Hello,

We make servo amplifiers and sell them with motors through our web shop, mostly to builders of small automation machines. We need an AC servomotor with an absolute encoder, 150 W at 200 V, 30,000 a year.

It must give 0.477 N m continuously at 3000 rpm and 1.67 N m in bursts, and run up to 6000 rpm. Our amplifier supplies 1.6 A continuous and 5.7 A peak. The insulation must bear 1500 V for a minute. The encoder needs 24 bits a turn and must keep count of turns while the machine is off. Its cable brings 5 V and a 3.6 V battery.

Customers swap motors, so the face is fixed: 40 mm square, pilot 30 h7 and 2.5 mm high, two M4 x 12 cap screws on a 46 mm circle. The shaft is 8 h6, 25 mm long, with a DIN 6885 keyway for a 3 x 3 x 14 key and an M3 end thread. Our plugs go on top. The power plug has six ways at 2.1 mm and two M2 screws 21.6 mm apart across the motor. The encoder plug has seven ways and two M2 screws on a 9.6 x 12.8 mm diagonal. We have 90 mm behind the face and 12 mm above the body. Please stay under 600 g.

Belts pull with 78 N, 20 mm from the face, with up to 54 N of thrust either way. The bearings should last 20,000 hours like that at 3000 rpm. The motor sits on a 200 x 200 x 6 mm metal plate in air of 0 to 40 °C, and gets wet: IP67 with plugs on, except at the shaft.

Parcels get dropped, so it must survive 0.8 m in its carton. Our returns bench must be able to change the encoder's electronics without disturbing the bearings.

Factory cost should stay under 65 euros. The maker is a small-motor works. Its moulds and casting dies open straight, without slides, and nobody there winds coils by hand.

Regards

---

**Torque out of a 40 mm square**

150 W at 3000 rpm is 150 / 314 = 0.477 N m, so the rating agrees with itself. The square face sets the stator. With walls of 1.5 mm, 37 mm is left for the iron. I take a bore of 23.6 mm and a stack of 35 mm. The force on the rotor's surface is then T / (2πr²L), or 16 kPa rated and 57 kPa at peak. That calls for neodymium magnets on the rotor's surface and a small gap: 0.3 mm to run in, 0.45 mm from magnet to tooth.

Twelve teeth and ten poles let each tooth carry its own short coil. A needle could wind a closed ring, but it needs a free lane of about 1.5 mm in every slot. That takes some 0.75 mm from a winding 2.2 mm thick, a third of the copper, and raises the copper loss by half. Instead the die shears joints in the yoke and pushes them back. The bonded stack breaks into twelve, a machine winds each tooth in the open, and the ring closes again.

Each coil has 48 turns of 0.335 mm wire, and four in series make a phase of 3.3 ohm. Hot copper has 1.39 times that, so the loss is 3 x 1.6² x 3.3 x 1.39 = 35 W. The wire carries 1.6 / 0.088 = 18 A/mm², far too much in still air. So the whole winding is potted in epoxy, which carries the heat to the iron and frame.

I estimate 0.51 N m at 1.6 A and 1.7 N m at 5.7 A. At 6000 rpm the magnets then induce 0.32 x 628 / √3 = 116 V between phases, which leaves the amplifier room under 200 V.

Cogging repeats every 6 degrees (60 times a turn), so the magnets stand in two rows 3 degrees apart. Two identical sintered cores, turned on the shaft, do this with plain straight magnets. A welded sleeve of 0.1 mm stainless steel holds the magnets. At 6000 rpm each pulls outward with 0.00179 x 628² x 0.0102 = 7.2 N, and ten of them stress the sleeve to 72 / (2π x 0.1 x 19) = 6 MPa. A thicker sleeve would only widen the magnetic gap. Brass rings at both ends take the balancing cuts.

**Getting heat out and keeping water out**

A bare stack without a frame would be lightest, but the joints between a hundred sheets can't be trusted under water. A die-cast tube needs draft over 39 mm, and boring that off a 1.5 mm wall opens the casting's pores. An extruded 6063 frame needs no draft, conducts heat better than casting alloy and needs only a cheap die. The front flange, rear bracket and encoder cover have too much shape for that, and are die-cast in A380. All three draw along the motor's axis. The openings on top are milled, since the dies have no slides.

The stack is stamped to 37 mm 0/-0.07 and the frame bored to 36.95 H6, so the fit runs from 0.05 mm tight to 0.036 mm loose. Shrinking alone won't hold the small stacks. Epoxy in the bore fills the play, and a 2 mm dowel that stands 0.5 mm into the stack keys it. At peak the dowel would see 1.67 / 0.0185 = 90 N.

The M4 screws go in from behind the ears. Their heads need reliefs in the frame's corners, which leave 0.9 mm of wall there. The stack is bonded behind it, but the tightest fit stretches the frame by 0.05 / 37, about 95 MPa on average. The peak in the thin wall must be worked out before release.

O-rings of 1 mm cord, squeezed to 0.75 mm, seal the cover and the encoder socket. Sealant closes both ends of the frame. The power plug brings its own gasket.

**A shaft pulled sideways**

The belt's 78 N acts 23.8 mm ahead of the front bearing's middle, and the bearings are 53.8 mm apart. The front one carries 78 x 77.6 / 53.8 = 113 N and the rear one 35 N. So the front bearing sits in the flange itself, close to the machine. With 54 N of forward thrust and up to 28 N from the preload spring, the equivalent load is 0.56 x 113 + 1.7 x 82 = 203 N. A 608 of about 3.3 kN lasts (3300 / 203)³ million turns, or 24,000 h at 3000 rpm. A slimmer 8 x 16 x 5 bearing of about 1.3 kN would last less than a tenth of that.

A dropped carton matters too. At an assumed 100 g the 150 g rotor pushes with some 150 N, far above any sensible spring. So the 608 is trapped both ways: its outer ring between a lip and a threaded retainer, its inner ring between the shaft's collar and a snap ring. The rear 626 floats, and a wave spring presses it forward with a nominal 21 N.

The shaft is C45. At the snap ring's groove, 7.6 mm thick, it bends with 78 x 20.3 / 43 = 37 MPa. Even trebled by the groove's sharp corners, that is 111 MPa, against some 250 MPa that C45 bears in endless bending.

**Twenty-four bits on a shaft that wobbles**

A code track that is off centre by 1 µm at a radius of 7.6 mm misreads by 27 arc seconds, or 350 counts. No bearing runs that true. Two optical heads therefore sit opposite each other over a 20 mm glass disc, and their mean cancels the error. The disc floats 0.3 mm on its hub, to be centred by its own tracks before the glue sets.

Geared code wheels could count turns without power, but they add wheels, pivots and length. The cable already brings a battery, so a magnet on the shaft's end and sensors on the same board do it for less.

**Plugs and wires**

The power socket sits beside the rear bearing, not behind it, so it adds no length. Its pins stand 2.1 mm apart, with 1.5 mm of air between them. Barriers 0.8 mm high stretch the surface path to 3.1 mm. The earth pin is 0.7 mm longer and meets the plug first. It runs to a lug screwed to the bracket. A ring-shaped circuit board joins the twelve coils, which spares hand-laid leads. Seven wires of 68 mm run from the encoder socket to a small plug on the encoder board, and let the cover stand off while they are connected.

**Building and opening it**

The stator is wound, joined, potted and bonded into the warm frame, and the bracket follows. The rotor, already carrying its flange, goes in from the front, and two M2.5 x 50 screws tie flange, frame and bracket together. Hub, disc, support and board follow from the rear, then calibration, then the cover.

For service, two screws free the cover, and one plug and three screws free the board. The bearings stay untouched. To take the rotor out, the encoder and its hub must come off first.

**Against the email**

- Torque, rated and peak: to be tested. The estimated peak is only 2% above the target; if it falls short, the stack must grow into the 9.5 mm of length left.
- 6000 rpm: to be tested; voltage and sleeve allow it.
- 1500 V: to be tested.
- 24 bits and turns kept on the battery: provided for, though the turn sensors aren't drawn and must be added to the board; accuracy and battery running to be tested.
- Face, shaft and plug fixings: met as given, with pilot 30 h7 x 2.5, holes on 46 mm, shaft 8 h6 x 25, and plug screws 21.6 mm apart and at 9.6 x 12.8 mm.
- Length behind the face: met, 80.5 mm of 90. Height above the body: met, 9.6 mm of 12. Mass: met, about 500 g of 600.
- Bearing life: met for fatigue, 24,000 h; grease life to be worked out for a housing near 100 °C, and tested.
- Thrust: carried both ways, but a rearward push above the preload shifts the shaft by the 608's axial clearance. A stiffer spring would cost bearing life, so the buyer must be asked whether that shift is allowed.
- 40 °C air: to be tested. I estimate the winding under 120 °C and the housing under 100 °C. The harness plug is rated to only 105 °C, so it has the least margin, and the encoder's own 5 x 0.15 = 0.75 W isn't counted yet. If that adds over 5 °C, the plug and its header, which has the same rating, must be a pair for more heat.
- IP67 and the carton drop: to be tested.
- Encoder change: met, though the bench needs a master encoder to calibrate the new board.
- Straight-opening tools and no hand winding: met.
- 65 euros: not costed; quotes for 30,000 a year are still needed. The extruded frame, identical cores, single encoder board and battery counter serve it.

design.py (build123d, millimetres) builds the pieces and their assembly, and ends with product, the parts list, where each made piece names the folder of its shop programs. Its other words: bodies: what moves as one, the first standing still; joins: how the copies of a body hold; joints: a tree, each at 0 in the pose drawn; flexible: thin and springy; cables: drawn only; order: each copy with the way it comes from, and how far; show: about six seconds of the product at work; stands: false if it is held, hung or bolted down; mounted: what a wall, door or bench holds; part_of: the larger machine; in_place: wound, tied or threaded where it sits; yearly: how many are made in a year; spec: the ratings, loads, sizes and flows of such a product; drives: what moves each axis; tolerances: datums, sizes and fits that matter, by piece. Part 1 of 2:

FILE: design.py
"""AC servomotor: 150 W, 200 V, 3000 rpm, 40 mm flange, with a 24-bit absolute encoder.

Pieces on the shaft's axis are built along their own Z, which points to the rear; their Y is up and their X points to the far side.
Sizes named *_AT are stations along the axis, measured from the mounting face."""
from functools import cache
from math import asin, cos, degrees, radians, sin, tan

from build123d import *


# Housing
SIDE, CORNER_R, EDGE_R, CREST_R = 40, 2.5, 1, 0.5
FRAME_AT, BRACKET_AT, COVER_AT, END_AT = 7, 46, 63, 80.5
DRAFT = 0.6  # degrees, on the outsides of the three die castings
CORE_DRAFT, CAST_R = 3, 0.6  # inside the castings
LEAD_IN, REAMER_SHORT = 0.3, 0.5
FLANGE_COVE = (19.8, 19.8, 8.6)  # centre and radius of the coves that clear the mounting screws
FRAME_COVE = (21.5, 21.5, 10.4)  # the same edges, but a floor that leaves the wall and the sealing land of the flats
HEAD_ROOM_D, HEAD_ROOM_L = 7.2, 15  # relief in the frame's coves for the heads of M4 x 12 cap screws
REAR_COVE, COVE_KNEE_AT = (19.6, 18.1, 5.9), 51  # the coves close in along the bracket, fastest before the knee
CREST_FROM, CREST_TO = 55, 59  # the upper near corner runs out from round to sharp
TIE_XY, TIE_D, TIE_L, TIE_HOLE_D, TIE_SLOT_W, TIE_SLOT_DEPTH = (-16.7, 13.6), 2.5, 50, 2.9, 6.6, 4
TIE_WASHER_D, TIE_WASHER_T, TIE_TAP_DEPTH, TIE_VOID_D = 5.1, 0.6, 8.2, 3.2
DOWEL_D, DOWEL_L, DOWEL_OUT, DOWEL_PLAY, DOWEL_END_ROOM, DOWEL_ANGLE = 2, 8, 2.2, 0.1, 0.4, 120
FRONT_DOWEL_R, REAR_DOWEL_R = 20.2, 19  # the front one clocks the flange; the rear one stands into the bore, and keys stack, frame and bracket
M2, M2_HOLE_D = 2, 2.4
PITCH = {2: 0.4, 2.5: 0.45, 3: 0.5}  # metric coarse threads

# Front flange: the usual 40 mm servo face, pilot 30 h7 and two M4 on a 46 mm circle
EAR_T, PILOT_D, PILOT_H, BOLT_CIRCLE, BOLT_HOLE_D = 5, 30, 2.5, 46, 4.3
NECK_BORE, SPIGOT_H, SPIGOT_PLAY = 35.6, 1.8, 0.03  # the frame's neck takes the spigot, and its shoulder stops the stack
FLANGE_HUB_R, FLANGE_POCKET_R, FLANGE_POCKET_AT = 12.9, 16.1, 3.2
RETAINER_D, RETAINER_PITCH, RETAINER_BORE = 28, 0.5, 13
RETAINER_RELIEF_D, RETAINER_RELIEF_W, RETAINER_FLOOR_AT, RETAINER_RECESS = 28.2, 1, 0.7, 0.4
SPANNER_R, SPANNER_D, SPANNER_DEPTH = 11.3, 2.2, 1.2

# Bearings, sealed and greased for life: bore, outside, width, inner ring's outside
FRONT_BEARING, FRONT_BEARING_AT, FRONT_LIP_D = (8, 22, 7, 12.5), 0.3, 19  # 608
REAR_BEARING, REAR_BEARING_AT = (6, 19, 6, 10.2), 54.6  # 626
BALL_ROOM = 0.5  # between the two rings, which are drawn without their balls
WAVE_OD, WAVE_ID, WAVE_T, WAVE_FREE, WAVE_ROOM, WAVE_SQUEEZE = 18.4, 14.4, 0.2, 1.9, 1.2, 0.2  # free diameters, which leave it room to spread in the bearing's seat
SNAP_GROOVE_D, SNAP_GROOVE_W, SNAP_OD, SNAP_T, SNAP_GAP = 7.6, 0.9, 10, 0.8, 1.5

# Shaft: 8 h6 with a keyway for a 3 x 3 x 14 key to DIN 6885, which is shipped loose
SHAFT_D, SHAFT_OUT, KEYWAY_W, KEYWAY_DEPTH, KEY_L, KEYWAY_ANGLE = 8, 25, 3, 1.8, 14, 135
END_THREAD, END_THREAD_DEPTH, TIP_CHAMFER = 3, 6, 0.4
COLLAR_D, CORE_SEAT_D, CORE_PRESS, SHOULDER_D = 11, 9, 0.015, 8.8
STUB_D, STUB_PLAY, STUB_AT, STUB_END_AT, STUB_FLAT, CENTRE_DEPTH = 5, 0.02, 63.2, 67.3, 0.4, 1.4

# Rotor: ten poles, north and south in turn, in two rows half a cogging period apart
POLES, ROW_AT, ROW_L, ROW_SKEW, CORE_AF = 10, 11.5, 19, 3, 18
MAGNET_W, MAGNET_CROWN_R = 5.7, 9
SLEEVE_D, SLEEVE_T, RING_T, GLUE_GAP = 23, 0.1, 2, 0.05

# Stator: twelve separate teeth, each wound in the open with 48 turns of 0.335 wire in six layers (50 would fit), then closed into a ring.
# Hot, it gives 0.51 N m at 1.6 A and 1.7 N m at 5.7 A. At 3.3 ohm a phase it loses 35 W in copper and 5 W in iron and bearings:
# on a 200 x 200 x 6 plate in air of 40 C the winding stays under 120 C (its insulation is class F) and the housing under 100 C
STATOR_D, STATOR_BORE, STATOR_PRESS, STACK_AT, SHEETS, SHEET_T = 37, 23.6, 0.05, 13.5, 100, 0.35
TEETH, TOOTH_W, SHOE_BACK, SLOT_FLOOR, SLOT_MOUTH, SLOT_R = 12, 3, 12.5, 16.5, 1.6, 0.2
LINER_T, TOOTH_GAP = 0.125, 0.1  # the gap lies between the liners and insulators of neighbouring teeth
INSULATOR_T, CROWN_R, INSULATOR_R, INSULATOR_H, CHEEK_W, CHEEK_H, LUG_H = 1.5, 0.8, 17.6, 4, 6.8, 3.4, 1.2
SHELF_R, SHELF_H, BOARD_POST_W = 18, 2.5, 2.4
TERMINAL_D, TERMINAL_R, TERMINAL_FOOT, TERMINAL_TIP = 0.5, 17.2, 1, 0.4
COIL_WIRE_D, COIL_BUILD, WRAP_H = 0.39, 2.2, 1  # over the enamel
WIRING_OD, WIRING_ID, BOARD_T, TERMINAL_HOLE_D, CONTACT_HOLE_D = 36.3, 20.4, 1, 0.75, 0.8
POTTING_R, POTTING_FROM, POTTING_TO, POTTING_SKIN = 18.3, 9.2, 54.3, 0.2
CRADLE_W, CRADLE_Y, CRADLE_R, CRADLE_TO = 18.4, 10, 11.6, 59.9  # the resin round the power socket

# Rear bracket
BRACKET_PLAY, BRACKET_FLOOR_AT, BRACKET_HUB_R, BORE_STOCK = 0.03, 60.5, 11.25, 0.25
RIB_W, RIB_R, RIB_STOCK, TRACK_W, TRACK_STEP, CRADLE_ARC, LUG_ARC = 4.6, 0.5, 0.3, 5, 0.04, 70, 36  # milled tracks: room for the socket's cradle, and the earth lug's seat
DRIVER_SLOT_W = 4  # the way to the encoder hub's set screw
WEB_HOLE_D, PLATFORM_D, PLATFORM_H, RECESS_D, RECESS_AT = 7, 35, 2, 22.8, 63.2
WINDOW_AT, WINDOW_L, WINDOW_W, WINDOW_R = 55.3, 6.6, 14.4, 1.1
PLUG_TAPS, PLUG_TAP_DEPTH = [(10.8, 52.6), (-10.8, 56.2)], 2.8  # across, station
PLUG_DIMPLES, DIMPLE_D, DIMPLE_DEPTH, SINK_D = [(6, 49.1), (-6, 49.1)], 1.2, 1.3, 2.6

# Power socket; heights are above the axis. From the far side: earth, U, V, W and two pins that only brake versions use
PIN_AT, PIN_PITCH, PIN_D, PIN_TOP, EARTH_TOP = 56.6, 2.1, 0.6, 16.8, 17.5
TAIL_Y, TAIL_BEND_R = 12.5, 0.6
TAIL_SPLAYS = (9, 0, -9, -9, -9)  # degrees: the tails fan out, so that the phases' pads lie further apart than their pins
POWER_L, POWER_W, POWER_BASE, POWER_FLOOR, POWER_WALL = 5.2, 15.6, 13.1, 14.1, 0.9
BARRIER_T, BARRIER_H, POWER_KEY, FOOT_W = 0.6, 0.8, 1.2, 1.2  # 1.5 of air and 3.1 of creepage between pins; a filled corner keys the plug
EARTH_R, EARTH_ANGLE, EARTH_ARM_W, EARTH_LUG_D, EARTH_COLLAR_H, EARTH_SCREW_L = 14.8, 20, 1.8, 4.6, 0.6, 10
EARTH_WASHER_D, EARTH_WASHER_T = 4.4, 0.5

# Encoder
HUB_AT, HUB_D, HUB_L, HUB_FLANGE_D, HUB_FLANGE_T, HUB_H = 63.7, 11, 4, 15, 0.8, 6.5  # the hub has no shoulder: a gauge on the bracket's platform sets it
SET_SCREW_D, SET_SCREW_L, SET_SCREW_Z = 2.5, 3, 2.2
DISC_D, DISC_BORE, DISC_T, DISC_FLOAT = 20, 8, 1, 0.3  # the float lets the disc be centred by its tracks
TURN_MAGNET_D, TURN_MAGNET_T = 6, 2.5
ENCODER_BOARD_AT, ENCODER_BOARD_D, BOARD_HOLE_D = 72, 32.4, 2.2
POST_R, POST_ANGLES, POST_D, POST_SCREW_L = 13.5, (75, 212, 320), 4.6, 12  # uneven, so that the board fits one way only
SUPPORT_ID, SUPPORT_OD, SUPPORT_H, SUPPORT_LIP, SUPPORT_PLAY = 21, 24.4, 5, 0.8, 0.1
PEG_R, PEG_ANGLE, PEG_D, PEG_POST_D = 13.2, 110, 1.5, 3  # two pegs place the board
SENSOR_XY, SENSOR_W, SENSOR_H = (0, -7.6), 5, 1  # two heads face each other; their mean cancels run-out and bearing play
HEADER_Y, HEADER_SIZE, PLUG_SIZE, PLUG_NOSE_T, PLUG_OUT = 2.8, (9, 5.35, 4), (8, 5, 2.8), 2, 2  # Molex Pico-Clasp, 7 ways
SHIELD_D, SHIELD_T = 28, 0.5

# Encoder cover
COVER_WALL, COVER_ROOM_R, COVER_ROOM_DRAFT, COVER_STOCK = 1.5, 17.3, 2, 0.5
COVER_SCREW_XY, NOTCH_W, NOTCH_DEPTH = (-17, 14.5), 5, 2
COVER_SCREW_L, COVER_TAP_DEPTH = 20, 5.2
CORD, CORD_ROOM, COVER_GROOVE_D, REGISTER_DEPTH = 1, 0.75, 37.6, 2.4  # O-rings of 1 mm cord
PRY_L, PRY_H, PRY_DEPTH, PRY_Y, COVER_BEVEL = 1.2, 18, 0.4, 1.5, 0.4
WELL_D, WELL_Y, BOSS_W, BOSS_Y, BOSS_AT = 9.6, 10, 4.4, 14.6, 74.5

# Encoder socket; its own X is along the motor, Z is up
SOCKET_AT, SOCKET_Y, SOCKET_L, SOCKET_W, SOCKET_R = 71.9, -8.8, 16.8, 19.6, 2.5
SOCKET_RIM_H, SOCKET_BASE_H, SOCKET_H, SOCKET_STEP = 2.7, 3.3, 9.6, 0.7
SHROUD_L, SHROUD_W, SHROUD_BACK, SHROUD_NOTCH = 14.2, 17.4, 2.9, (2.6, 4.2)
MOUTH_L, MOUTH_W, BAY_FRONT, BAY_W, MOUTH_FLOOR = 3.6, 13.2, 4.9, 6.8, 3
END_SLOT, END_SLOT_Y, END_RIB, END_RIB_PITCH, BACK_PAD = (2.2, 0.6, 1), 7.6, (0.7, 0.3), 1.3, (0.6, 6)
SOCKET_FIX, INSERT_D = (4.8, 6.4), 3
SOCKET_SCREW_L, SOCKET_TAP_DEPTH, INSERT_L, INSERT_HOLE_DEPTH = 6, 3.3, 3, 5
SOCKET_RING_D, SOCKET_GROOVE_W = 10, 1.3
SIGNAL_D, SIGNAL_POINT, SIGNAL_TOP, SIGNAL_TAIL, SIGNAL_ROWS, SIGNAL_PITCH = 0.5, 0.1, 8.6, 1.6, (-1.2, -3.3), 1
WIRE_D, WIRE_BEND_R, WIRE_GRIP_D, WIRE_GRIP_H = 0.5, 1.6, 9, 2.5
LOOP_AT, LOOP_FROM, LOOP_XY, LOOP_PITCH = 76.3, 11.5, (2, -0.5), 0.6
PLUG_GRIP, MOULD_DRAFT = 0.03, 0.6

# Worked out
HALF = SIDE / 2
STACK_L = SHEETS * SHEET_T
STACK_END_AT = STACK_AT + STACK_L
FRAME_L, BRACKET_L, COVER_L = BRACKET_AT - FRAME_AT, COVER_AT - BRACKET_AT, END_AT - COVER_AT
FRAME_BORE, BRACKET_BORE = STATOR_D - STATOR_PRESS, STATOR_D + BRACKET_PLAY
MAGNET_T = (SLEEVE_D - CORE_AF) / 2 - SLEEVE_T - GLUE_GAP
COLLAR_AT = FRONT_BEARING_AT + FRONT_BEARING[2]
ROTOR_AT, ROTOR_END_AT = ROW_AT - RING_T, ROW_AT + 2 * ROW_L + RING_T
RING_D, RING_BORE = SLEEVE_D - 2 * SLEEVE_T - 2 * GLUE_GAP, CORE_SEAT_D + 2 * GLUE_GAP
SPRING_AT = REAR_BEARING_AT + REAR_BEARING[2]
WIRING_AT = STACK_END_AT + INSULATOR_H
POWER_AT = PIN_AT - POWER_L / 2
LUG_AT = PIN_AT + PIN_D / 2
PLATFORM_AT = COVER_AT + PLATFORM_H
CRADLE_TRACK_R = (BRACKET_BORE - TRACK_W) / 2 - TRACK_STEP
EARTH_X, *CONTACT_XS = [(2.5 - i) * PIN_PITCH for i in range(6)]
SIGNAL_XYS = [(SIGNAL_ROWS[i % 2], (i - 3) * SIGNAL_PITCH) for i in range(7)]
HALF_PITCH = 180 / TEETH
MIN_Z = (Align.CENTER, Align.CENTER, Align.MIN)
MIN_Y = (Align.CENTER, Align.MIN, Align.CENTER)
MAX_Z = (Align.CENTER, Align.CENTER, Align.MAX)


def polar(r, angle):
    return r * cos(radians(angle)), r * sin(radians(angle))


def opposite(xy):
    """A point and its twin across the axis."""
    return [(xy[0], xy[1]), (-xy[0], -xy[1])]


def slope(length, angle=DRAFT):
    return length * tan(radians(angle))


def top_plane(height):
    """A plane that looks up, this far above the axis; its x is across the motor, its y runs to the front."""
    return Plane(origin=(0, height, 0), x_dir=(1, 0, 0), z_dir=(0, 1, 0))


BOLT_XYS = opposite(polar(BOLT_CIRCLE / 2, 45))
POST_XYS = [polar(POST_R, a) for a in POST_ANGLES]
PEG_XYS = opposite(polar(PEG_R, PEG_ANGLE))
FRONT_DOWEL_XY, REAR_DOWEL_XY, EARTH_XY = polar(FRONT_DOWEL_R, DOWEL_ANGLE), polar(REAR_DOWEL_R, DOWEL_ANGLE), polar(EARTH_R, EARTH_ANGLE)
TERMINAL_XYS = [polar(TERMINAL_R, HALF_PITCH * (i - 0.5)) for i in range(2 * TEETH)]
TAIL_XS = [x + slope(PIN_AT - WIRING_AT - BOARD_T / 2, splay) for x, splay in zip(CONTACT_XS, TAIL_SPLAYS)]
SOCKET_TAPS = [(SOCKET_Y + y, SOCKET_AT + x) for x, y in opposite(SOCKET_FIX)]  # across, station


def outline(inset=0.0, cove=FRAME_COVE, crest=CORNER_R, rise=0.0):
    """The housing's section: a square with two round corners and two coves. crest: the upper near corner's radius; rise: stock on the top."""
    half = HALF - inset
    with BuildSketch() as section:
        with Locations((0, rise / 2)):
            Rectangle(2 * half, 2 * half + rise)
        with Locations(*opposite(cove)):
            Circle(cove[2] + inset, mode=Mode.SUBTRACT)
        fillet([v for v in section.vertices() if v.X * v.Y > 0], EDGE_R)
        fillet([v for v in section.vertices() if v.X > 0 > v.Y], CORNER_R)
        fillet([v for v in section.vertices() if v.X < 0 < v.Y], crest)
    return section.sketch


def turned(*points):
    """A half section of (radius, z) points, ready to revolve about Z; a third number rounds that corner."""
    with BuildSketch(Plane.XZ) as section:
        Polygon(*[p[:2] for p in points], align=None)
        for r, z, radius in (p for p in points if len(p) == 3):
            fillet(section.vertices().sort_by_distance((r, z, 0))[0], radius)
    return section.sketch


def side_slots(xy, width):
    """Two opposite counterbores that open to the sides."""
    with BuildSketch() as slots:
        for x, y in opposite(xy):
            with Locations((x * 1.25, y)):
                SlotCenterToCenter(abs(x) / 2, width)
    return slots.sketch


def track(radius, middle, arc):
    """What a cutter sweeps along an arc about the axis."""
    with BuildSketch() as swept:
        with BuildLine() as path:
            CenterArc((0, 0), radius, middle - arc / 2, arc)
        SlotArc(path.edge(), TRACK_W)
    return swept.sketch


def drill_depth(d, depth):
    """How deep a blind hole is drilled for a thread of this depth."""
    return depth + 1.5 * PITCH[d] + 0.1


def tapped_hole(d, depth):
    """A blind thread below z = 0, on its drilled hole."""
    core, deep = (d - PITCH[d]) / 2, drill_depth(d, depth)
    with BuildPart() as hole:
        revolve(turned((0, 0), (d / 2, 0), (d / 2, -depth), (core, -depth), (core, -deep), (0, -deep - slope(core, 20))), Axis.Z)
    return hole.part


def reamed_hole(d, depth):
    """A blind hole below z = 0, of full size to this depth; the drill goes further."""
    deep = depth + REAMER_SHORT
    with BuildPart() as hole:
        revolve(turned((0, 0), (d / 2, 0), (d / 2, -deep), (0, -deep - slope(d / 2, 30))), Axis.Z)
    return hole.part


def ring(outside, inside, height):
    with BuildPart() as part:
        Cylinder(outside / 2, height, align=MIN_Z)
        Cylinder(inside / 2, height, align=MIN_Z, mode=Mode.SUBTRACT)
    return part.part


# ---------------------------------------------------------------- housing

def flange_skin(stock=0.0):
    """The flange's plate and the coved step behind it; stock is added on both faces."""
    with BuildPart() as skin:
        with BuildSketch(Plane.XY.offset(-stock)):
            RectangleRounded(SIDE + 2 * slope(stock), SIDE + 2 * slope(stock), CORNER_R)
        with BuildSketch(Plane.XY.offset(EAR_T)):
            RectangleRounded(SIDE - 2 * slope(EAR_T), SIDE - 2 * slope(EAR_T), CORNER_R)
        loft(ruled=True)
        loft([Pos(0, 0, z) * outline(slope(z), FLANGE_COVE) for z in (EAR_T, FRAME_AT + stock)], ruled=True)
    return skin.part


def flange_pocket(top):
    """The cored ring round the bearing hub."""
    lean = slope(top - FLANGE_POCKET_AT, CORE_DRAFT)
    with BuildPart() as pocket:
        revolve(turned((FLANGE_HUB_R, FLANGE_POCKET_AT), (FLANGE_POCKET_R, FLANGE_POCKET_AT), (FLANGE_POCKET_R + lean, top), (FLANGE_HUB_R - lean, top)), Axis.Z)
        fillet(pocket.edges().group_by(Axis.Z)[0], EDGE_R)
    return pocket.part


def make_front_flange():
    pilot, spigot, seat, top = PILOT_D / 2, (NECK_BORE - SPIGOT_PLAY) / 2, FRONT_BEARING[1] / 2, FRAME_AT + SPIGOT_H
    relief = RETAINER_FLOOR_AT - RETAINER_RELIEF_W
    skin, pocket = flange_skin(), flange_pocket(top)
    with BuildPart() as flange:
        add(skin)
        revolve(turned((0, -PILOT_H), (pilot - LEAD_IN, -PILOT_H), (pilot, LEAD_IN - PILOT_H), (pilot, 0), (0, 0)), Axis.Z)
        revolve(turned((0, FRAME_AT), (spigot, FRAME_AT), (spigot, top - LEAD_IN), (spigot - LEAD_IN, top), (0, top)), Axis.Z)
        add(pocket, mode=Mode.SUBTRACT)
        # Thread for the retainer, its relief, the bearing seat and the lip
        revolve(turned((0, -PILOT_H), (RETAINER_D / 2, -PILOT_H), (RETAINER_D / 2, relief), (RETAINER_RELIEF_D / 2, relief), (RETAINER_RELIEF_D / 2, RETAINER_FLOOR_AT),
                       (seat + LEAD_IN, RETAINER_FLOOR_AT), (seat, RETAINER_FLOOR_AT + LEAD_IN), (seat, COLLAR_AT), (FRONT_LIP_D / 2, COLLAR_AT), (FRONT_LIP_D / 2, top), (0, top)), Axis.Z, mode=Mode.SUBTRACT)
        with Locations(*BOLT_XYS):
            Cylinder(BOLT_HOLE_D / 2, EAR_T, align=MIN_Z, mode=Mode.SUBTRACT)
        extrude(side_slots(TIE_XY, TIE_SLOT_W), TIE_SLOT_DEPTH, mode=Mode.SUBTRACT)
        with Locations(*opposite(TIE_XY)):
            Hole(TIE_HOLE_D / 2)
        with Locations((*FRONT_DOWEL_XY, FRAME_AT)):
            add(reamed_hole(DOWEL_D + DOWEL_PLAY, DOWEL_OUT + DOWEL_END_ROOM), mode=Mode.SUBTRACT)
    return flange.part


def make_frame():
    neck, bore, shoulder = NECK_BORE / 2, FRAME_BORE / 2, STACK_AT - FRAME_AT
    with BuildPart() as frame:
        extrude(outline(), FRAME_L)
        revolve(turned((0, 0), (neck + LEAD_IN, 0), (neck, LEAD_IN), (neck, shoulder), (bore, shoulder), (bore, FRAME_L - LEAD_IN), (bore + LEAD_IN, FRAME_L), (0, FRAME_L)), Axis.Z, mode=Mode.SUBTRACT)
        with Locations(*opposite(TIE_XY)):
            Hole(TIE_VOID_D / 2)
        with Locations(*BOLT_XYS):
            Cylinder(HEAD_ROOM_D / 2, HEAD_ROOM_L, align=MIN_Z, mode=Mode.SUBTRACT)
        with Locations(Pos(*FRONT_DOWEL_XY) * FLIP, Pos(*REAR_DOWEL_XY, FRAME_L)):
            add(reamed_hole(DOWEL_D, DOWEL_L - DOWEL_OUT + DOWEL_END_ROOM), mode=Mode.SUBTRACT)
    return frame.part


def bracket_skin(stock=0.0):
    """From the frame's section to the cover's: the coves close in, and the upper near corner runs out sharp."""
    sections = []
    for z, share, crest in ((-stock, 0, CORNER_R), (COVE_KNEE_AT - BRACKET_AT, 0.7, CORNER_R), (CREST_FROM - BRACKET_AT, 0.9, CORNER_R),
                            (CREST_TO - BRACKET_AT, 0.97, CREST_R), (BRACKET_L + stock, 1, CREST_R)):
        cove = [a + (b - a) * share for a, b in zip(FRAME_COVE, REAR_COVE)]
        sections.append(Pos(0, 0, z) * outline(slope(BRACKET_L - z), cove, crest))
    with BuildPart() as skin:
        loft(sections, ruled=True)
    return skin.part


def bracket_room(stock=0.0):
    """The cored room round the rear bearing's hub. A rib across it carries the earth lug."""
    floor, wall = BRACKET_FLOOR_AT - BRACKET_AT, BRACKET_BORE / 2 - BORE_STOCK
    hub = REAR_BEARING_AT - BRACKET_AT - stock
    with BuildPart() as room:
        revolve(turned((0, -stock), (wall + slope(stock, COVER_ROOM_DRAFT), -stock), (wall - slope(floor, COVER_ROOM_DRAFT), floor, CAST_R), (BRACKET_HUB_R, floor, CAST_R),
                       (BRACKET_HUB_R - slope(floor - hub, COVER_ROOM_DRAFT), hub), (0, hub)), Axis.Z)
        with BuildSketch(Plane.XY.offset(floor)):
            with Locations(EARTH_XY):
                Rectangle(2 * RIB_W, RIB_W, rotation=EARTH_ANGLE)
        extrude(amount=LUG_AT - RIB_STOCK - BRACKET_FLOOR_AT, taper=CORE_DRAFT, mode=Mode.SUBTRACT)
        fillet([edge for edge in room.edges(Select.NEW) if edge.bounding_box().max.Z > LUG_AT - BRACKET_AT], RIB_R)
    return room.part


def make_rear_bracket():
    bore, seat, platform = BRACKET_BORE / 2, REAR_BEARING[1] / 2, (PLATFORM_D - SPIGOT_PLAY) / 2
    floor, mouth, web, top = (at - BRACKET_AT for at in (BRACKET_FLOOR_AT, REAR_BEARING_AT, SPRING_AT + WAVE_ROOM, PLATFORM_AT))
    skin, room = bracket_skin(), bracket_room()
    cradle_room, lug_seat = track(CRADLE_TRACK_R, 90, CRADLE_ARC), track(EARTH_R, EARTH_ANGLE, LUG_ARC)
    with BuildPart() as bracket:
        add(skin)
        revolve(turned((0, BRACKET_L), (platform, BRACKET_L), (platform, top - LEAD_IN), (platform - LEAD_IN, top), (0, top)), Axis.Z)
        add(room, mode=Mode.SUBTRACT)
        revolve(turned((0, 0), (bore + LEAD_IN, 0), (bore, LEAD_IN), (bore, mouth), (0, mouth)), Axis.Z, mode=Mode.SUBTRACT)
        extrude(cradle_room, floor, dir=(0, 0, 1), mode=Mode.SUBTRACT)
        extrude(lug_seat, LUG_AT - BRACKET_AT, dir=(0, 0, 1), mode=Mode.SUBTRACT)
        # Slot for the rear dowel
        with BuildSketch():
            with Locations(polar(REAR_DOWEL_R - DOWEL_D / 2, DOWEL_ANGLE)):
                SlotCenterToCenter(DOWEL_D, DOWEL_D + DOWEL_PLAY, rotation=DOWEL_ANGLE)
        extrude(amount=DOWEL_OUT + DOWEL_END_ROOM, mode=Mode.SUBTRACT)
        # Bearing seat, spring seat, shaft hole, and the recess that centres the board support
        revolve(turned((0, mouth), (seat + LEAD_IN, mouth), (seat, mouth + LEAD_IN), (seat, web), (WEB_HOLE_D / 2, web), (WEB_HOLE_D / 2, RECESS_AT - BRACKET_AT),
                       (RECESS_D / 2, RECESS_AT - BRACKET_AT), (RECESS_D / 2, top), (0, top)), Axis.Z, mode=Mode.SUBTRACT)
        with Locations(*opposite(TIE_XY)):
            add(FLIP * tapped_hole(TIE_D, TIE_TAP_DEPTH), mode=Mode.SUBTRACT)
        with Locations(*[(x, y, BRACKET_L) for x, y in opposite(COVER_SCREW_XY)]):
            add(tapped_hole(M2, COVER_TAP_DEPTH), mode=Mode.SUBTRACT)
        with Locations(*[(x, y, top) for x, y in POST_XYS]):
            Hole(M2 / 2, top - floor + CAST_R)
        with Locations((*EARTH_XY, top)):
            Hole(M2_HOLE_D / 2, PLATFORM_AT - LUG_AT)
        with Locations((*polar(PLATFORM_D / 2, KEYWAY_ANGLE), top)):
            Box(PLATFORM_D / 2, DRIVER_SLOT_W, SUPPORT_LIP, rotation=(0, 0, KEYWAY_ANGLE), align=MAX_Z, mode=Mode.SUBTRACT)
        # Window of the power socket, and the holes for its plug
        with BuildSketch(top_plane(HALF)):
            with Locations((0, BRACKET_AT - WINDOW_AT)):
                RectangleRounded(WINDOW_W, WINDOW_L, WINDOW_R)
        extrude(amount=POWER_FLOOR - HALF, mode=Mode.SUBTRACT)
        with Locations(*[top_plane(HALF) * Pos(x, BRACKET_AT - at) for x, at in PLUG_TAPS]):
            add(tapped_hole(M2, PLUG_TAP_DEPTH), mode=Mode.SUBTRACT)
        with Locations(*[top_plane(HALF) * Pos(x, BRACKET_AT - at) for x, at in PLUG_TAPS + PLUG_DIMPLES]):
            Cone(0, SINK_D / 2, SINK_D / 2, align=MAX_Z, mode=Mode.SUBTRACT)
        with Locations(*[top_plane(HALF) * Pos(x, BRACKET_AT - at) for x, at in PLUG_DIMPLES]):
            Cylinder(DIMPLE_D / 2, DIMPLE_DEPTH, align=MAX_Z, mode=Mode.SUBTRACT)
    return bracket.part


def cover_blank(stock=0.0):
    """The cover as cast, with stock on its top and, if given, on its mouth."""
    floor = COVER_L - COVER_WALL
    with BuildPart() as room:
        with BuildSketch(Plane.XY.offset(-stock)):
            Circle(COVER_ROOM_R + slope(stock, COVER_ROOM_DRAFT))
        extrude(amount=floor + stock, taper=COVER_ROOM_DRAFT)
        fillet(room.edges().group_by(Axis.Z)[-1], EDGE_R)
        # Boss under the socket's far screw, so that its hole stays blind
        with BuildSketch(Plane.XY.offset(BOSS_AT - COVER_AT)):
            with Locations((SOCKET_TAPS[0][0], BOSS_Y)):
                RectangleRounded(BOSS_W, BOSS_W, EDGE_R, align=(Align.CENTER, Align.MIN))
        extrude(amount=END_AT - BOSS_AT, taper=-CORE_DRAFT, mode=Mode.SUBTRACT)
    with BuildPart() as blank:
        loft([Pos(0, 0, z) * outline(slope(z) + bevel, REAR_COVE, CREST_R, COVER_STOCK) for z, bevel in ((-stock, 0), (COVER_L - COVER_BEVEL, 0), (COVER_L, COVER_BEVEL))], ruled=True)
        add(room.part, mode=Mode.SUBTRACT)
        extrude(Pos(0, 0, COVER_L - NOTCH_DEPTH) * side_slots(COVER_SCREW_XY, NOTCH_W), NOTCH_DEPTH, taper=-CORE_DRAFT, mode=Mode.SUBTRACT)
    return blank.part


def make_encoder_cover():
    register, blank = PLATFORM_D / 2, cover_blank()
    with BuildPart() as cover:
        add(blank)
        split(bisect_by=top_plane(HALF), keep=Keep.BOTTOM)
        revolve(turned((0, 0), (COVER_GROOVE_D / 2, 0), (COVER_GROOVE_D / 2, CORD_ROOM), (register, CORD_ROOM), (register, REGISTER_DEPTH), (0, REGISTER_DEPTH)), Axis.Z, mode=Mode.SUBTRACT)
        with Locations(*opposite(COVER_SCREW_XY)):
            Hole(M2_HOLE_D / 2)
        # Shallow notch at the seam, for lifting the cover
        with BuildSketch():
            with Locations((PRY_DEPTH - HALF - 2, PRY_Y)):
                RectangleRounded(4, PRY_H + 1, 1.5)
        extrude(amount=PRY_L, mode=Mode.SUBTRACT)
        with Locations(top_plane(HALF) * Pos(SOCKET_Y, COVER_AT - SOCKET_AT)):
            Cylinder(WELL_D / 2, HALF - WELL_Y, align=MAX_Z, mode=Mode.SUBTRACT)
        with Locations(*[top_plane(HALF) * Pos(x, COVER_AT - at) for x, at in SOCKET_TAPS]):
            add(tapped_hole(M2, SOCKET_TAP_DEPTH), mode=Mode.SUBTRACT)
    return cover.part


def make_bearing_retainer():
    r, high = RETAINER_D / 2, PILOT_H + FRONT_BEARING_AT
    with BuildPart() as retainer:
        revolve(turned((RETAINER_BORE / 2, 0), (r - LEAD_IN, 0), (r, LEAD_IN), (r, high - LEAD_IN), (r - LEAD_IN, high), (FRONT_LIP_D / 2, high),
                       (FRONT_LIP_D / 2, high - RETAINER_RECESS), (RETAINER_BORE / 2, high - RETAINER_RECESS)), Axis.Z)
        with PolarLocations(SPANNER_R, 4, 45):
            Cylinder(SPANNER_D / 2, SPANNER_DEPTH, align=MIN_Z, mode=Mode.SUBTRACT)
    return retainer.part


# ---------------------------------------------------------------- stator

def both_sides(side, floor):
    """Corners along tooth 1, the middle of the slot's floor, and the same corners along tooth 2."""
    other = [tuple(Vector(u, -v).rotate(Axis.Z, 2 * HALF_PITCH))[:2] for u, v in reversed(side)]
    return [*side, (floor, slope(floor, HALF_PITCH)), *other]


def flank(u, gap):
    """Half the width of one tooth's sector at the distance u from the axis, with this gap left to its neighbour."""
    return slope(u, HALF_PITCH) - gap / 2 / cos(radians(HALF_PITCH))


def sector(inside, outside, gap):
    """Corners of the first tooth's sector, between two distances from the axis."""
    return [(u, way * flank(u, gap)) for u, way in ((inside, -1), (outside, -1), (outside, 1), (inside, 1))]


def stator_slot():
    """The slot between the first two teeth."""
    mouth = [(u, flank(u, SLOT_MOUTH)) for u in (STATOR_BORE / 2 - 1.5, SHOE_BACK)]
    with BuildSketch() as slot:
        Polygon(*both_sides([*mouth, (SHOE_BACK, TOOTH_W / 2), (SLOT_FLOOR, TOOTH_W / 2)], SLOT_FLOOR), align=None)
        _, roots, _, floor, _ = slot.vertices().group_by(SortBy.DISTANCE)
        fillet([*roots, *floor], SLOT_R)
    return slot.sketch


def stator_section():
    slot = stator_slot()
    with BuildSketch() as section:
        Circle(STATOR_D / 2)
        Circle(STATOR_BORE / 2, mode=Mode.SUBTRACT)
        with PolarLocations(0, TEETH):
            add(slot, mode=Mode.SUBTRACT)
        with Locations(REAR_DOWEL_XY):
            Circle((DOWEL_D + DOWEL_PLAY) / 2, mode=Mode.SUBTRACT)
    return section.sketch


def make_stator_lamination():
    """One layer of all twelve teeth. At each joint of the yoke the die shears a round key and pushes it back, so that the bonded stack
    breaks into twelve for winding and closes again as it was. The joints have no width, and are not drawn"""
    with BuildPart() as sheet:
        extrude(stator_section(), SHEET_T)
    return sheet.part


def insulator(outside, outer_height):
    """The cap on one end of a tooth: a rounded bridge for the wire between two cheeks, and two lugs that straddle the shoe."""
    bore = STATOR_BORE / 2 + GLUE_GAP
    with BuildPart() as cap:
        with BuildSketch(Plane.YZ.offset(SHOE_BACK - GLUE_GAP)) as bridge:
            Rectangle(TOOTH_W, INSULATOR_T, align=(Align.CENTER, Align.MIN))
            fillet(bridge.vertices().group_by(Axis.Y)[-1], CROWN_R)
        extrude(amount=SLOT_FLOOR - SHOE_BACK + 2 * GLUE_GAP)
        with BuildSketch() as inner_cheek:
            Polygon(*sector(bore - 1, SHOE_BACK, TOOTH_GAP), align=None)
            Circle(bore, mode=Mode.SUBTRACT)
        extrude(amount=CHEEK_H, taper=MOULD_DRAFT)
        with BuildSketch():
            add(inner_cheek.sketch)
            Polygon(*sector(bore - 2, SLOT_FLOOR, SLOT_MOUTH - GLUE_GAP), align=None, mode=Mode.SUBTRACT)
        extrude(amount=-LUG_H)
        with BuildSketch():
            with Locations((SLOT_FLOOR, 0)):
                Rectangle(CHEEK_W, CHEEK_W, align=(Align.MIN, Align.CENTER))
            Circle(outside, mode=Mode.INTERSECT)
        extrude(amount=outer_height, taper=MOULD_DRAFT)
    return cap.part


@cache
def make_end_insulator():
    return insulator(INSULATOR_R, CHEEK_H)


@cache
def make_terminal_insulator():
    """The rear cap: its outer cheek is a shelf that is moulded round two terminal pins, with a post between them for the wiring board."""
    cap = insulator(SHELF_R, SHELF_H)
    with BuildPart() as terminal_cap:
        add(cap)
        with BuildSketch(Plane.XY.offset(SHELF_H)):
            with Locations((TERMINAL_R, 0)):
                Rectangle(BOARD_POST_W / 2, BOARD_POST_W)
        extrude(amount=INSULATOR_H - SHELF_H, taper=MOULD_DRAFT)
        with Locations(*[(x, y, TERMINAL_FOOT) for x, y in TERMINAL_XYS[:2]]):
            Cylinder(TERMINAL_D / 2, SHELF_H, align=MIN_Z, mode=Mode.SUBTRACT)
    return terminal_cap.part


def bobbin(build):
    """The section of a tooth with its two caps, grown by this much; the origin is the middle of the stack."""
    with BuildSketch() as section:
        RectangleRounded(TOOTH_W + 2 * build, STACK_L + 2 * (INSULATOR_T + build), CROWN_R + build)
    return section.sketch


def make_slot_liner():
    """Film for one side of a tooth; z = 0 is the middle of the stack. Its flaps close over the wound coil, and its cuffs lie over the caps."""
    half = STACK_L / 2 + INSULATOR_T
    core, skin = bobbin(0), bobbin(LINER_T)
    with BuildPart() as liner:
        with BuildSketch() as wrap:
            Polygon((SHOE_BACK, TOOTH_W / 2), (SLOT_FLOOR, TOOTH_W / 2), *sector(SHOE_BACK, SLOT_FLOOR, TOOTH_GAP)[2:], align=None)
            fillet(wrap.vertices().group_by(Axis.Y)[0], SLOT_R)
            offset(amount=-LINER_T, mode=Mode.SUBTRACT)
        extrude(amount=half, both=True)
        with Locations(*[((SHOE_BACK + SLOT_FLOOR) / 2, TOOTH_W / 2, way * half) for way in (1, -1)]):
            Box(SLOT_FLOOR - SHOE_BACK - 2 * LINER_T, 2 * SLOT_R, 2 * CROWN_R, mode=Mode.SUBTRACT)
        with BuildSketch(Plane.YZ.offset(SHOE_BACK + SLOT_R)):
            add(skin)
            add(core, mode=Mode.SUBTRACT)
            split(bisect_by=Plane.YZ.offset(TOOTH_W / 2 - CROWN_R))
        extrude(amount=SLOT_FLOOR - SHOE_BACK - 2 * SLOT_R)
    return liner.part


@cache
def coil_hull():
    """A coil without its window and pin holes; z = 0 is the middle of the stack. Toward the bore the slot holds fewer layers."""
    inside, outside = SHOE_BACK + LINER_T, SLOT_FLOOR - LINER_T
    gap, rear = TOOTH_GAP + 2 * LINER_T, STACK_L / 2 + SHELF_H
    full, thin = bobbin(LINER_T + COIL_BUILD), flank(inside, gap) - TOOTH_W / 2
    ends = [(u, STACK_L / 2 + INSULATOR_T + thin + slope(u - inside, HALF_PITCH)) for u in (inside - 1, outside + 1)]
    with BuildPart() as hull:
        extrude(Plane.YZ.offset(inside) * full, outside - inside)
        with BuildSketch():
            Polygon(*sector(inside - 1, outside + 1, gap), align=None)
        extrude(amount=STACK_L, both=True, mode=Mode.INTERSECT)
        with BuildSketch(Plane.XZ):
            Polygon(*[(u, -z) for u, z in ends], *reversed(ends), align=None)
        extrude(amount=STACK_L, both=True, mode=Mode.INTERSECT)
        # Start and finish, each wrapped round its terminal pin
        with Locations(*[(x, y, rear) for x, y in TERMINAL_XYS[:2]]):
            Cylinder(TERMINAL_D / 2 + COIL_WIRE_D, WRAP_H, align=MIN_Z)
            Box(WRAP_H, COIL_WIRE_D, COIL_WIRE_D, align=(Align.MAX, Align.CENTER, Align.MIN))
    return hull.part


def make_stator_coil():
    hull, window = coil_hull(), bobbin(LINER_T)
    with BuildPart() as coil:
        add(hull)
        extrude(Plane.YZ * window, STATOR_D, mode=Mode.SUBTRACT)
        with Locations(*TERMINAL_XYS[:2]):
            Hole(TERMINAL_D / 2)
    return coil.part


def wiring_outline():
    """A ring whose notch lines up with the stack's, so that the board goes on one way."""
    with BuildSketch() as section:
        Circle(WIRING_OD / 2)
        Circle(WIRING_ID / 2, mode=Mode.SUBTRACT)
        with Locations(REAR_DOWEL_XY):
            Circle(0.75 * DOWEL_D, mode=Mode.SUBTRACT)
    return section.sketch


def make_wiring_board():
    plate = wiring_outline()
    with BuildPart() as board:
        with BuildSketch():
            add(plate)
            with Locations(*TERMINAL_XYS):
                Circle(TERMINAL_HOLE_D / 2, mode=Mode.SUBTRACT)
            with Locations(*[(x, TAIL_Y) for x in TAIL_XS]):
                Circle(CONTACT_HOLE_D / 2, mode=Mode.SUBTRACT)
        extrude(amount=BOARD_T)
    return board.part


def power_socket_block(top=POTTING_R):
    """The power socket's outside, with two feet that stand on the wiring board. Its own X is along the motor from its front face, Z is the height above the axis."""
    foot = POWER_AT - WIRING_AT - BOARD_T
    with BuildPart() as block:
        with BuildSketch(Plane.XY.offset(POWER_BASE)):
            RectangleRounded(POWER_L, POWER_W, 0.5, align=(Align.MIN, Align.CENTER))
        extrude(amount=HALF - POWER_BASE, taper=MOULD_DRAFT)
        with Locations(*[(0, way * (POWER_W / 2 - FOOT_W), POWER_BASE) for way in (1, -1)]):
            Box(2 * foot, FOOT_W, POWER_FLOOR - POWER_BASE, align=MIN_Z)
        Cylinder(top, 3 * POWER_L, rotation=(0, 90, 0), mode=Mode.INTERSECT)
    return block.part


def contact_places():
    """Where the five bent contacts lie in the power socket. Their tails run under it, so that their pads are in view from the rear."""
    return [Pos(PIN_AT - POWER_AT, y, TAIL_Y) * Rot(0, 0, -splay) for y, splay in zip(CONTACT_XS, TAIL_SPLAYS)]


def make_power_socket():
    pin_x, block = PIN_AT - POWER_AT, power_socket_block()
    with BuildPart() as socket:
        add(block)
        with BuildSketch(Plane.XY.offset(POWER_FLOOR)) as mouth:
            with Locations((pin_x, 0)):
                Rectangle(POWER_L - 2 * POWER_WALL, POWER_W - 2 * POWER_WALL)
            chamfer(mouth.vertices().group_by(Axis.X)[0].sort_by(Axis.Y)[0], POWER_KEY)
            fillet(mouth.vertices(), 0.4)
        extrude(amount=HALF - POWER_FLOOR, taper=-MOULD_DRAFT, mode=Mode.SUBTRACT)
        with Locations(*[(pin_x, y + PIN_PITCH / 2, POWER_FLOOR) for y in CONTACT_XS]):
            Box(POWER_L - POWER_WALL, BARRIER_T, BARRIER_H, align=MIN_Z)
        with Locations(*[(pin_x, y, POWER_FLOOR) for y in CONTACT_XS]):
            Hole((PIN_D + GLUE_GAP) / 2, POWER_FLOOR)
        with Locations((pin_x, EARTH_X, POWER_FLOOR)):
            Box(PIN_D + GLUE_GAP, PIN_D + GLUE_GAP, POWER_FLOOR, align=MAX_Z, mode=Mode.SUBTRACT)
    return socket.part


@cache
def make_power_contact():
    """Bent wire; its pin stands on the Z axis, and its tail runs toward -X."""
    reach, rise = PIN_AT - WIRING_AT, PIN_TOP - TAIL_Y
    with BuildPart() as contact:
        with BuildLine(Plane.XZ):
            FilletPolyline((-reach, 0), (0, 0), (0, rise), radius=TAIL_BEND_R)
        with BuildSketch(Plane.YZ.offset(-reach)):
            Circle(PIN_D / 2)
        sweep()
        chamfer(contact.edges().group_by(Axis.Z)[-1], PIN_D / 4)
    return contact.part


def earth_outline():
    """Pin, arm and lug in one flat piece, about the motor's axis. The arm's free length takes up the play between stator and bracket."""
    arm_y = POWER_BASE - EARTH_ARM_W / 2
    knee = degrees(asin(arm_y / EARTH_R))
    with BuildSketch() as flat:
        with Locations((EARTH_X, arm_y)):
            Rectangle(PIN_D, EARTH_TOP - arm_y, align=(Align.CENTER, Align.MIN))
        chamfer(flat.vertices().group_by(Axis.Y)[-1], PIN_D / 4)
        with Locations((EARTH_X - PIN_D / 2, arm_y)):
            Rectangle(polar(EARTH_R, knee)[0] - EARTH_X + PIN_D / 2, EARTH_ARM_W, align=(Align.MIN, Align.CENTER))
        with BuildLine() as path:
            CenterArc((0, 0), EARTH_R, EARTH_ANGLE, knee - EARTH_ANGLE)
        SlotArc(path.edge(), EARTH_ARM_W)
        with Locations(EARTH_XY):
            Circle(EARTH_LUG_D / 2)
    return flat.sketch


@cache
def make_earth_pin():
    """Its lug has a drawn and tapped collar; a screw from the encoder's side draws it onto a bare seat in the bracket."""
    flat = earth_outline()
    with BuildPart() as pin:
        extrude(flat, PIN_D, dir=(0, 0, 1))
        with Locations(EARTH_XY):
            Cylinder((M2 + PIN_D) / 2, EARTH_COLLAR_H, align=MAX_Z)
            Hole(M2 / 2)
    return pin.part


def make_stator_potting():
    """Resin, cast under vacuum, that fills what the wound stator leaves free and cradles the power socket; z = 0 is the stack's front."""
    bore, neck = STATOR_BORE / 2 + POTTING_SKIN, WIRING_ID / 2 - POTTING_SKIN
    snug = NECK_BORE / 2 - GLUE_GAP  # the front end is bonded to the frame
    front, step, rear = POTTING_FROM - STACK_AT, WIRING_AT - POTTING_SKIN - STACK_AT, POTTING_TO - STACK_AT
    to_socket = Pos(0, 0, POWER_AT - STACK_AT) * AXIS_TURN.inverse()
    tooth = [Pos(0, 0, STACK_L / 2) * coil_hull(), FLIP * make_end_insulator(), Pos(0, 0, STACK_L) * make_terminal_insulator(),
             *[Pos(x, y, STACK_L + TERMINAL_FOOT) * make_terminal_pin() for x, y in TERMINAL_XYS[:2]]]
    terminals = [to_socket * power_socket_block(HALF), *[to_socket * place * make_power_contact() for place in contact_places()], Pos(0, 0, LUG_AT - PIN_D - STACK_AT) * make_earth_pin()]
    stack, board = stator_section(), wiring_outline()
    with BuildPart() as potting:
        revolve(turned((bore, front + LEAD_IN), (bore + LEAD_IN, front), (snug - LEAD_IN, front), (snug, front + LEAD_IN), (snug, STACK_L / 2), (POTTING_R, STACK_L / 2),
                       (POTTING_R, rear), (neck, rear), (neck, step), (bore, step)), Axis.Z)
        with BuildSketch(Plane.XY.offset(rear)):
            with Locations((0, CRADLE_Y)):
                Rectangle(CRADLE_W, HALF, align=(Align.CENTER, Align.MIN))
            Circle(POTTING_R, mode=Mode.INTERSECT)
            Circle(CRADLE_R, mode=Mode.SUBTRACT)
        extrude(amount=CRADLE_TO - POTTING_TO)
        extrude(stack, STACK_L, mode=Mode.SUBTRACT)
        with Locations(REAR_DOWEL_XY):
            Cylinder((DOWEL_D + DOWEL_PLAY) / 2, STACK_L, align=MIN_Z, mode=Mode.SUBTRACT)
        extrude(Pos(0, 0, WIRING_AT - STACK_AT) * board, BOARD_T, mode=Mode.SUBTRACT)
        # The lined slots, then what stands at the ends of each tooth
        with BuildSketch(Plane.XY.offset(-INSULATOR_T)):
            with PolarLocations(0, TEETH):
                Polygon(*sector(SHOE_BACK, SLOT_FLOOR, TOOTH_GAP), align=None)
        extrude(amount=STACK_L + 2 * INSULATOR_T, mode=Mode.SUBTRACT)
        for cast_in in tooth:
            with PolarLocations(0, TEETH):
                add(cast_in, mode=Mode.SUBTRACT)
        for cast_in in terminals:
            add(cast_in, mode=Mode.SUBTRACT)
    return potting.part.solids().sort_by(SortBy.VOLUME)[-1]


# ---------------------------------------------------------------- rotor

def shaft_profile():
    """(radius, z) from the tip to the rear end."""
    out, core, rear, stub = SHAFT_D / 2, (CORE_SEAT_D + CORE_PRESS) / 2, REAR_BEARING[0] / 2, (STUB_D - STUB_PLAY) / 2
    groove = FRONT_BEARING_AT - SNAP_GROOVE_W
    stations = [(out - TIP_CHAMFER, -SHAFT_OUT), (out, TIP_CHAMFER - SHAFT_OUT), (out, groove), (SNAP_GROOVE_D / 2, groove), (SNAP_GROOVE_D / 2, FRONT_BEARING_AT), (out, FRONT_BEARING_AT),
                (out, COLLAR_AT), (COLLAR_D / 2, COLLAR_AT), (COLLAR_D / 2, ROTOR_AT), (core, ROTOR_AT), (core, ROTOR_END_AT), (SHOULDER_D / 2, ROTOR_END_AT + 0.5),
                (SHOULDER_D / 2, REAR_BEARING_AT), (rear, REAR_BEARING_AT), (rear, STUB_AT - 0.6), (rear - 0.2, STUB_AT), (stub, STUB_AT), (stub, STUB_END_AT - LEAD_IN), (stub - LEAD_IN, STUB_END_AT)]
    return [(r, at + SHAFT_OUT) for r, at in stations]


def make_shaft():
    """The keyway looks along +X; so does the flat for the encoder hub's set screw."""
    length = SHAFT_OUT + STUB_END_AT
    with BuildPart() as shaft:
        revolve(turned((0, 0), *shaft_profile(), (slope(CENTRE_DEPTH, 30), length), (0, length - CENTRE_DEPTH)), Axis.Z)
        add(FLIP * tapped_hole(END_THREAD, END_THREAD_DEPTH), mode=Mode.SUBTRACT)
        with BuildSketch(Plane.YZ.offset(SHAFT_D / 2 - KEYWAY_DEPTH)):
            SlotCenterToCenter(2 * KEY_L, KEYWAY_W, rotation=90)
        extrude(amount=KEYWAY_W, mode=Mode.SUBTRACT)
        with Locations((STUB_D / 2 - STUB_FLAT, 0, SHAFT_OUT + HUB_AT + SET_SCREW_Z - 1.5)):
            Box(STUB_D, STUB_D, STUB_D, align=(Align.MIN, Align.CENTER, Align.MIN), mode=Mode.SUBTRACT)
    return shaft.part


def core_section():
    with BuildSketch() as section:
        RegularPolygon(CORE_AF / 2, POLES, major_radius=False, rotation=180 / POLES)
        fillet(section.vertices(), 0.5)
    return section.sketch


def make_rotor_core():
    with BuildPart() as core:
        extrude(core_section(), ROW_L)
        with Locations(FLIP):
            CounterSinkHole(CORE_SEAT_D / 2, CORE_SEAT_D / 2 + LEAD_IN, ROW_L, 90)
    return core.part


def make_rotor_magnet():
    """A loaf, thinner at its edges; its flat back lies on x = 0."""
    with BuildPart() as magnet:
        with BuildSketch():
            Rectangle(MAGNET_T + 1, MAGNET_W, align=(Align.MIN, Align.CENTER))
            with Locations((MAGNET_T - MAGNET_CROWN_R, 0)):
                Circle(MAGNET_CROWN_R, mode=Mode.INTERSECT)
        extrude(amount=ROW_L)
    return magnet.part


def make_balance_ring():
    return ring(RING_D, RING_BORE, RING_T)

def make_rotor_sleeve():
    """Rolled from strip and laser-welded along its seam."""
    return ring(SLEEVE_D, SLEEVE_D - 2 * SLEEVE_T, ROTOR_END_AT - ROTOR_AT)


# ---------------------------------------------------------------- encoder

def hub_profile():
    """(radius, z) of the outside, from the front to the rear."""
    seat, spigot = HUB_L + HUB_FLANGE_T, (DISC_BORE - DISC_FLOAT) / 2
    return [(HUB_D / 2, 0), (HUB_D / 2, HUB_L), (HUB_FLANGE_D / 2, HUB_L), (HUB_FLANGE_D / 2, seat), (spigot, seat), (spigot, HUB_H - LEAD_IN), (spigot - LEAD_IN, HUB_H)]


def make_encoder_hub():
    with BuildPart() as hub:
        revolve(turned((0, 0), *hub_profile(), (0, HUB_H)), Axis.Z)
        Hole(STUB_D / 2)
        with Locations((0, 0, HUB_H)):
            Hole((TURN_MAGNET_D + GLUE_GAP) / 2, TURN_MAGNET_T)
        with Locations(Plane.YZ.offset(HUB_D / 2) * Pos(0, SET_SCREW_Z)):
            Hole(SET_SCREW_D / 2, HUB_D / 2)
    return hub.part


def make_board_support():
    """A shroud round the disc, with posts and pegs for the board. Its lip centres it in the bracket, and its tab clocks it and shuts the driver's slot."""
    with BuildPart() as support:
        with BuildSketch():
            Circle(SUPPORT_OD / 2)
        extrude(amount=SUPPORT_H, taper=MOULD_DRAFT)
        with BuildSketch():
            with Locations(*POST_XYS):
                Circle(POST_D / 2)
            with Locations(*PEG_XYS):
                Circle(PEG_POST_D / 2)
        extrude(amount=ENCODER_BOARD_AT - PLATFORM_AT, taper=MOULD_DRAFT)
        with Locations(*[(x, y, ENCODER_BOARD_AT - PLATFORM_AT) for x, y in PEG_XYS]):
            Cylinder(PEG_D / 2, BOARD_T + LEAD_IN, align=MIN_Z)
        chamfer(support.edges().group_by(Axis.Z)[-1], LEAD_IN)
        Cylinder((RECESS_D - SUPPORT_PLAY) / 2, SUPPORT_LIP, align=MAX_Z)
        with Locations(Rot(0, 0, KEYWAY_ANGLE)):
            Box(SUPPORT_OD / 2 - LEAD_IN, DRIVER_SLOT_W - SUPPORT_PLAY, SUPPORT_LIP, align=(Align.MIN, Align.CENTER, Align.MAX))
        with BuildSketch(Plane.XY.offset(-SUPPORT_LIP)):
            Circle(SUPPORT_ID / 2)
        extrude(amount=SUPPORT_H + SUPPORT_LIP, taper=-MOULD_DRAFT, mode=Mode.SUBTRACT)
        with BuildSketch():
            with Locations(*POST_XYS):
                Circle(BOARD_HOLE_D / 2)
        extrude(amount=ENCODER_BOARD_AT - PLATFORM_AT, taper=-MOULD_DRAFT, mode=Mode.SUBTRACT)
    return support.part


def make_encoder_board():
    with BuildPart() as board:
        with BuildSketch():
            Circle(ENCODER_BOARD_D / 2)
            with Locations(*POST_XYS):
                Circle(BOARD_HOLE_D / 2, mode=Mode.SUBTRACT)
            with Locations(*PEG_XYS):
                Circle((PEG_D + SUPPORT_PLAY) / 2, mode=Mode.SUBTRACT)
        extrude(amount=BOARD_T)
    return board.part


def make_magnetic_shield():
    with BuildPart() as shield:
        Cylinder(SHIELD_D / 2, SHIELD_T, align=MIN_Z)
    return shield.part


def make_encoder_socket():
    notch_x, notch_y = SHROUD_NOTCH
    inserts = opposite((-SOCKET_FIX[0], SOCKET_FIX[1]))
    x, y = SHROUD_L / 2, SHROUD_W / 2
    with BuildPart() as socket:
        with BuildSketch():
            RectangleRounded(SOCKET_L, SOCKET_W, SOCKET_R)
        extrude(amount=SOCKET_RIM_H, taper=MOULD_DRAFT)
        with BuildSketch():
            RectangleRounded(SOCKET_L - 2 * SOCKET_STEP, SOCKET_W - 2 * SOCKET_STEP, SOCKET_R - SOCKET_STEP)
        extrude(amount=SOCKET_BASE_H, taper=MOULD_DRAFT)
        # The shroud, with a tower for each insert and a notch for each screw
        with BuildSketch(Plane.XY.offset(SOCKET_BASE_H)) as shroud:
            Polygon((-x, -notch_y), (-notch_x, -notch_y), (-notch_x, -y), (x, -y), (x, -notch_y), (SHROUD_BACK, -notch_y), (SHROUD_BACK, notch_y), (notch_x, notch_y + 0.6), (notch_x, y), (-x, y), align=None)
            fillet([v for v in shroud.vertices() if abs(v.X) == x and abs(v.Y) == y], 2)
            fillet([v for v in shroud.vertices() if abs(v.Y) == notch_y and v.Y < 0 or abs(v.X) == notch_x and abs(v.Y) == y], 0.4)
        extrude(amount=SOCKET_H - SOCKET_BASE_H, taper=MOULD_DRAFT)
        # The mouth is a T, so that the plug goes in one way only
        with BuildSketch(Plane.XY.offset(MOUTH_FLOOR)) as mouth:
            Rectangle(MOUTH_L, MOUTH_W)
            Rectangle(BAY_FRONT, BAY_W, align=(Align.MAX, Align.CENTER))
            fillet(mouth.vertices(), 0.3)
        extrude(amount=SOCKET_H, taper=-MOULD_DRAFT, mode=Mode.SUBTRACT)
        # A pad on the mouth's back wall; two ribs on each end wall, and a slot in its top
        with BuildSketch(Plane.XY.offset(MOUTH_FLOOR)):
            with Locations((MOUTH_L / 2, 0)):
                Rectangle(2 * BACK_PAD[0], BACK_PAD[1])
        extrude(amount=SOCKET_H - MOUTH_FLOOR, taper=MOULD_DRAFT)
        with BuildSketch(Plane.XY.offset(MOUTH_FLOOR)):
            with GridLocations(END_RIB_PITCH, MOUTH_W, 2, 2):
                Rectangle(END_RIB[0], 2 * END_RIB[1])
        extrude(amount=SOCKET_H - END_SLOT[2] / 2 - MOUTH_FLOOR, taper=MOULD_DRAFT)
        with Locations(*[(0, way * END_SLOT_Y, SOCKET_H) for way in (1, -1)]):
            Box(*END_SLOT, align=MAX_Z, mode=Mode.SUBTRACT)
        with Locations(*[(u, v, SOCKET_H) for u, v in inserts]):
            Hole(INSERT_D / 2, INSERT_L)
            Hole(M2_HOLE_D / 2, INSERT_HOLE_DEPTH)
        with Locations(*opposite(SOCKET_FIX)):
            Cylinder(BOARD_HOLE_D / 2, SOCKET_BASE_H, align=MIN_Z, mode=Mode.SUBTRACT)
        with Locations(*SIGNAL_XYS):
            Cylinder(SIGNAL_D / 2, MOUTH_FLOOR, align=MIN_Z, mode=Mode.SUBTRACT)
        with BuildSketch():
            Circle(SOCKET_RING_D / 2 + SOCKET_GROOVE_W)
            Circle(SOCKET_RING_D / 2, mode=Mode.SUBTRACT)
        extrude(amount=CORD_ROOM, mode=Mode.SUBTRACT)
    return socket.part


def make_encoder_pin():
    with BuildPart() as pin:
        Cylinder(SIGNAL_D / 2, SIGNAL_TAIL + SIGNAL_TOP, align=MIN_Z)
        chamfer(pin.edges().filter_by(GeomType.CIRCLE), SIGNAL_POINT)
    return pin.part


# ---------------------------------------------------------------- bought pieces

@cache
def make_terminal_pin():
    with BuildPart() as pin:
        Cylinder(TERMINAL_D / 2, INSULATOR_H + BOARD_T + TERMINAL_TIP - TERMINAL_FOOT, align=MIN_Z)
    return pin.part


def make_dowel():
    with BuildPart() as dowel:
        Cylinder(DOWEL_D / 2, DOWEL_L, align=MIN_Z)
        chamfer(dowel.edges().filter_by(GeomType.CIRCLE), DOWEL_D / 10)
    return dowel.part


def make_harness_potting():
    """Resin over the solder joints under the encoder socket; it grips the wires' insulation."""
    with BuildPart() as grip:
        Cylinder(WIRE_GRIP_D / 2, WIRE_GRIP_H, align=MAX_Z)
        with Locations(*SIGNAL_XYS):
            Hole(WIRE_D / 2)
    return grip.part


def make_inner_ring(bearing):
    bore, _, width, land = bearing
    return ring(land, bore, width)


def make_outer_ring(bearing):
    _, outside, width, land = bearing
    with BuildPart() as outer:
        add(ring(outside, land + BALL_ROOM, width))
        chamfer(outer.edges().filter_by(GeomType.CIRCLE).group_by(SortBy.RADIUS)[-1], LEAD_IN)
    return outer.part


def make_wave_spring():
    """Three waves. It is drawn not at its free height, but only a little higher than its room"""
    swing, steps = (WAVE_ROOM + WAVE_SQUEEZE - WAVE_T) / 2, range(0, 360, 15)
    rims = [Edge.make_spline([(*polar(d / 2, a), swing * (1 + cos(radians(3 * a)))) for a in steps], periodic=True, parameters=[*steps, 360]) for d in (WAVE_ID, WAVE_OD)]
    with BuildPart() as spring:
        extrude(Face.make_surface_from_curves(*rims), WAVE_T, dir=(0, 0, 1))
    return spring.part


def make_snap_ring():
    with BuildPart() as snap:
        add(ring(SNAP_OD, SNAP_GROOVE_D, SNAP_T))
        Box(SNAP_OD, SNAP_GAP, 2 * SNAP_T, align=(Align.MAX, Align.CENTER, Align.CENTER), mode=Mode.SUBTRACT)
    return snap.part


def shank(d, length):
    return turned((0, 0), (0, -length), (0.38 * d, -length), (d / 2, 0.12 * d - length), (d / 2, 0))


def make_cap_screw(length):
    """ISO 4762 M2.5."""
    with BuildPart() as screw:
        revolve(shank(TIE_D, length), Axis.Z)
        Cylinder(2.25, TIE_D, align=MIN_Z)
        chamfer(screw.edges().group_by(Axis.Z)[-1], 0.2)
        with BuildSketch(Plane.XY.offset(TIE_D)):
            RegularPolygon(1, 6, major_radius=False)
        extrude(amount=-1.4, mode=Mode.SUBTRACT)
    return screw.part


def make_pan_screw(length):
    """ISO 7045 M2."""
    with BuildPart() as screw:
        revolve(shank(M2, length), Axis.Z)
        Cylinder(2, 1.6, align=MIN_Z)
        fillet(screw.edges().group_by(Axis.Z)[-1], 0.85)
        with BuildSketch(Plane.XY.offset(1.6)):
            Rectangle(2.1, 0.5)
            Rectangle(0.5, 2.1)
        extrude(amount=-0.9, mode=Mode.SUBTRACT)
    return screw.part
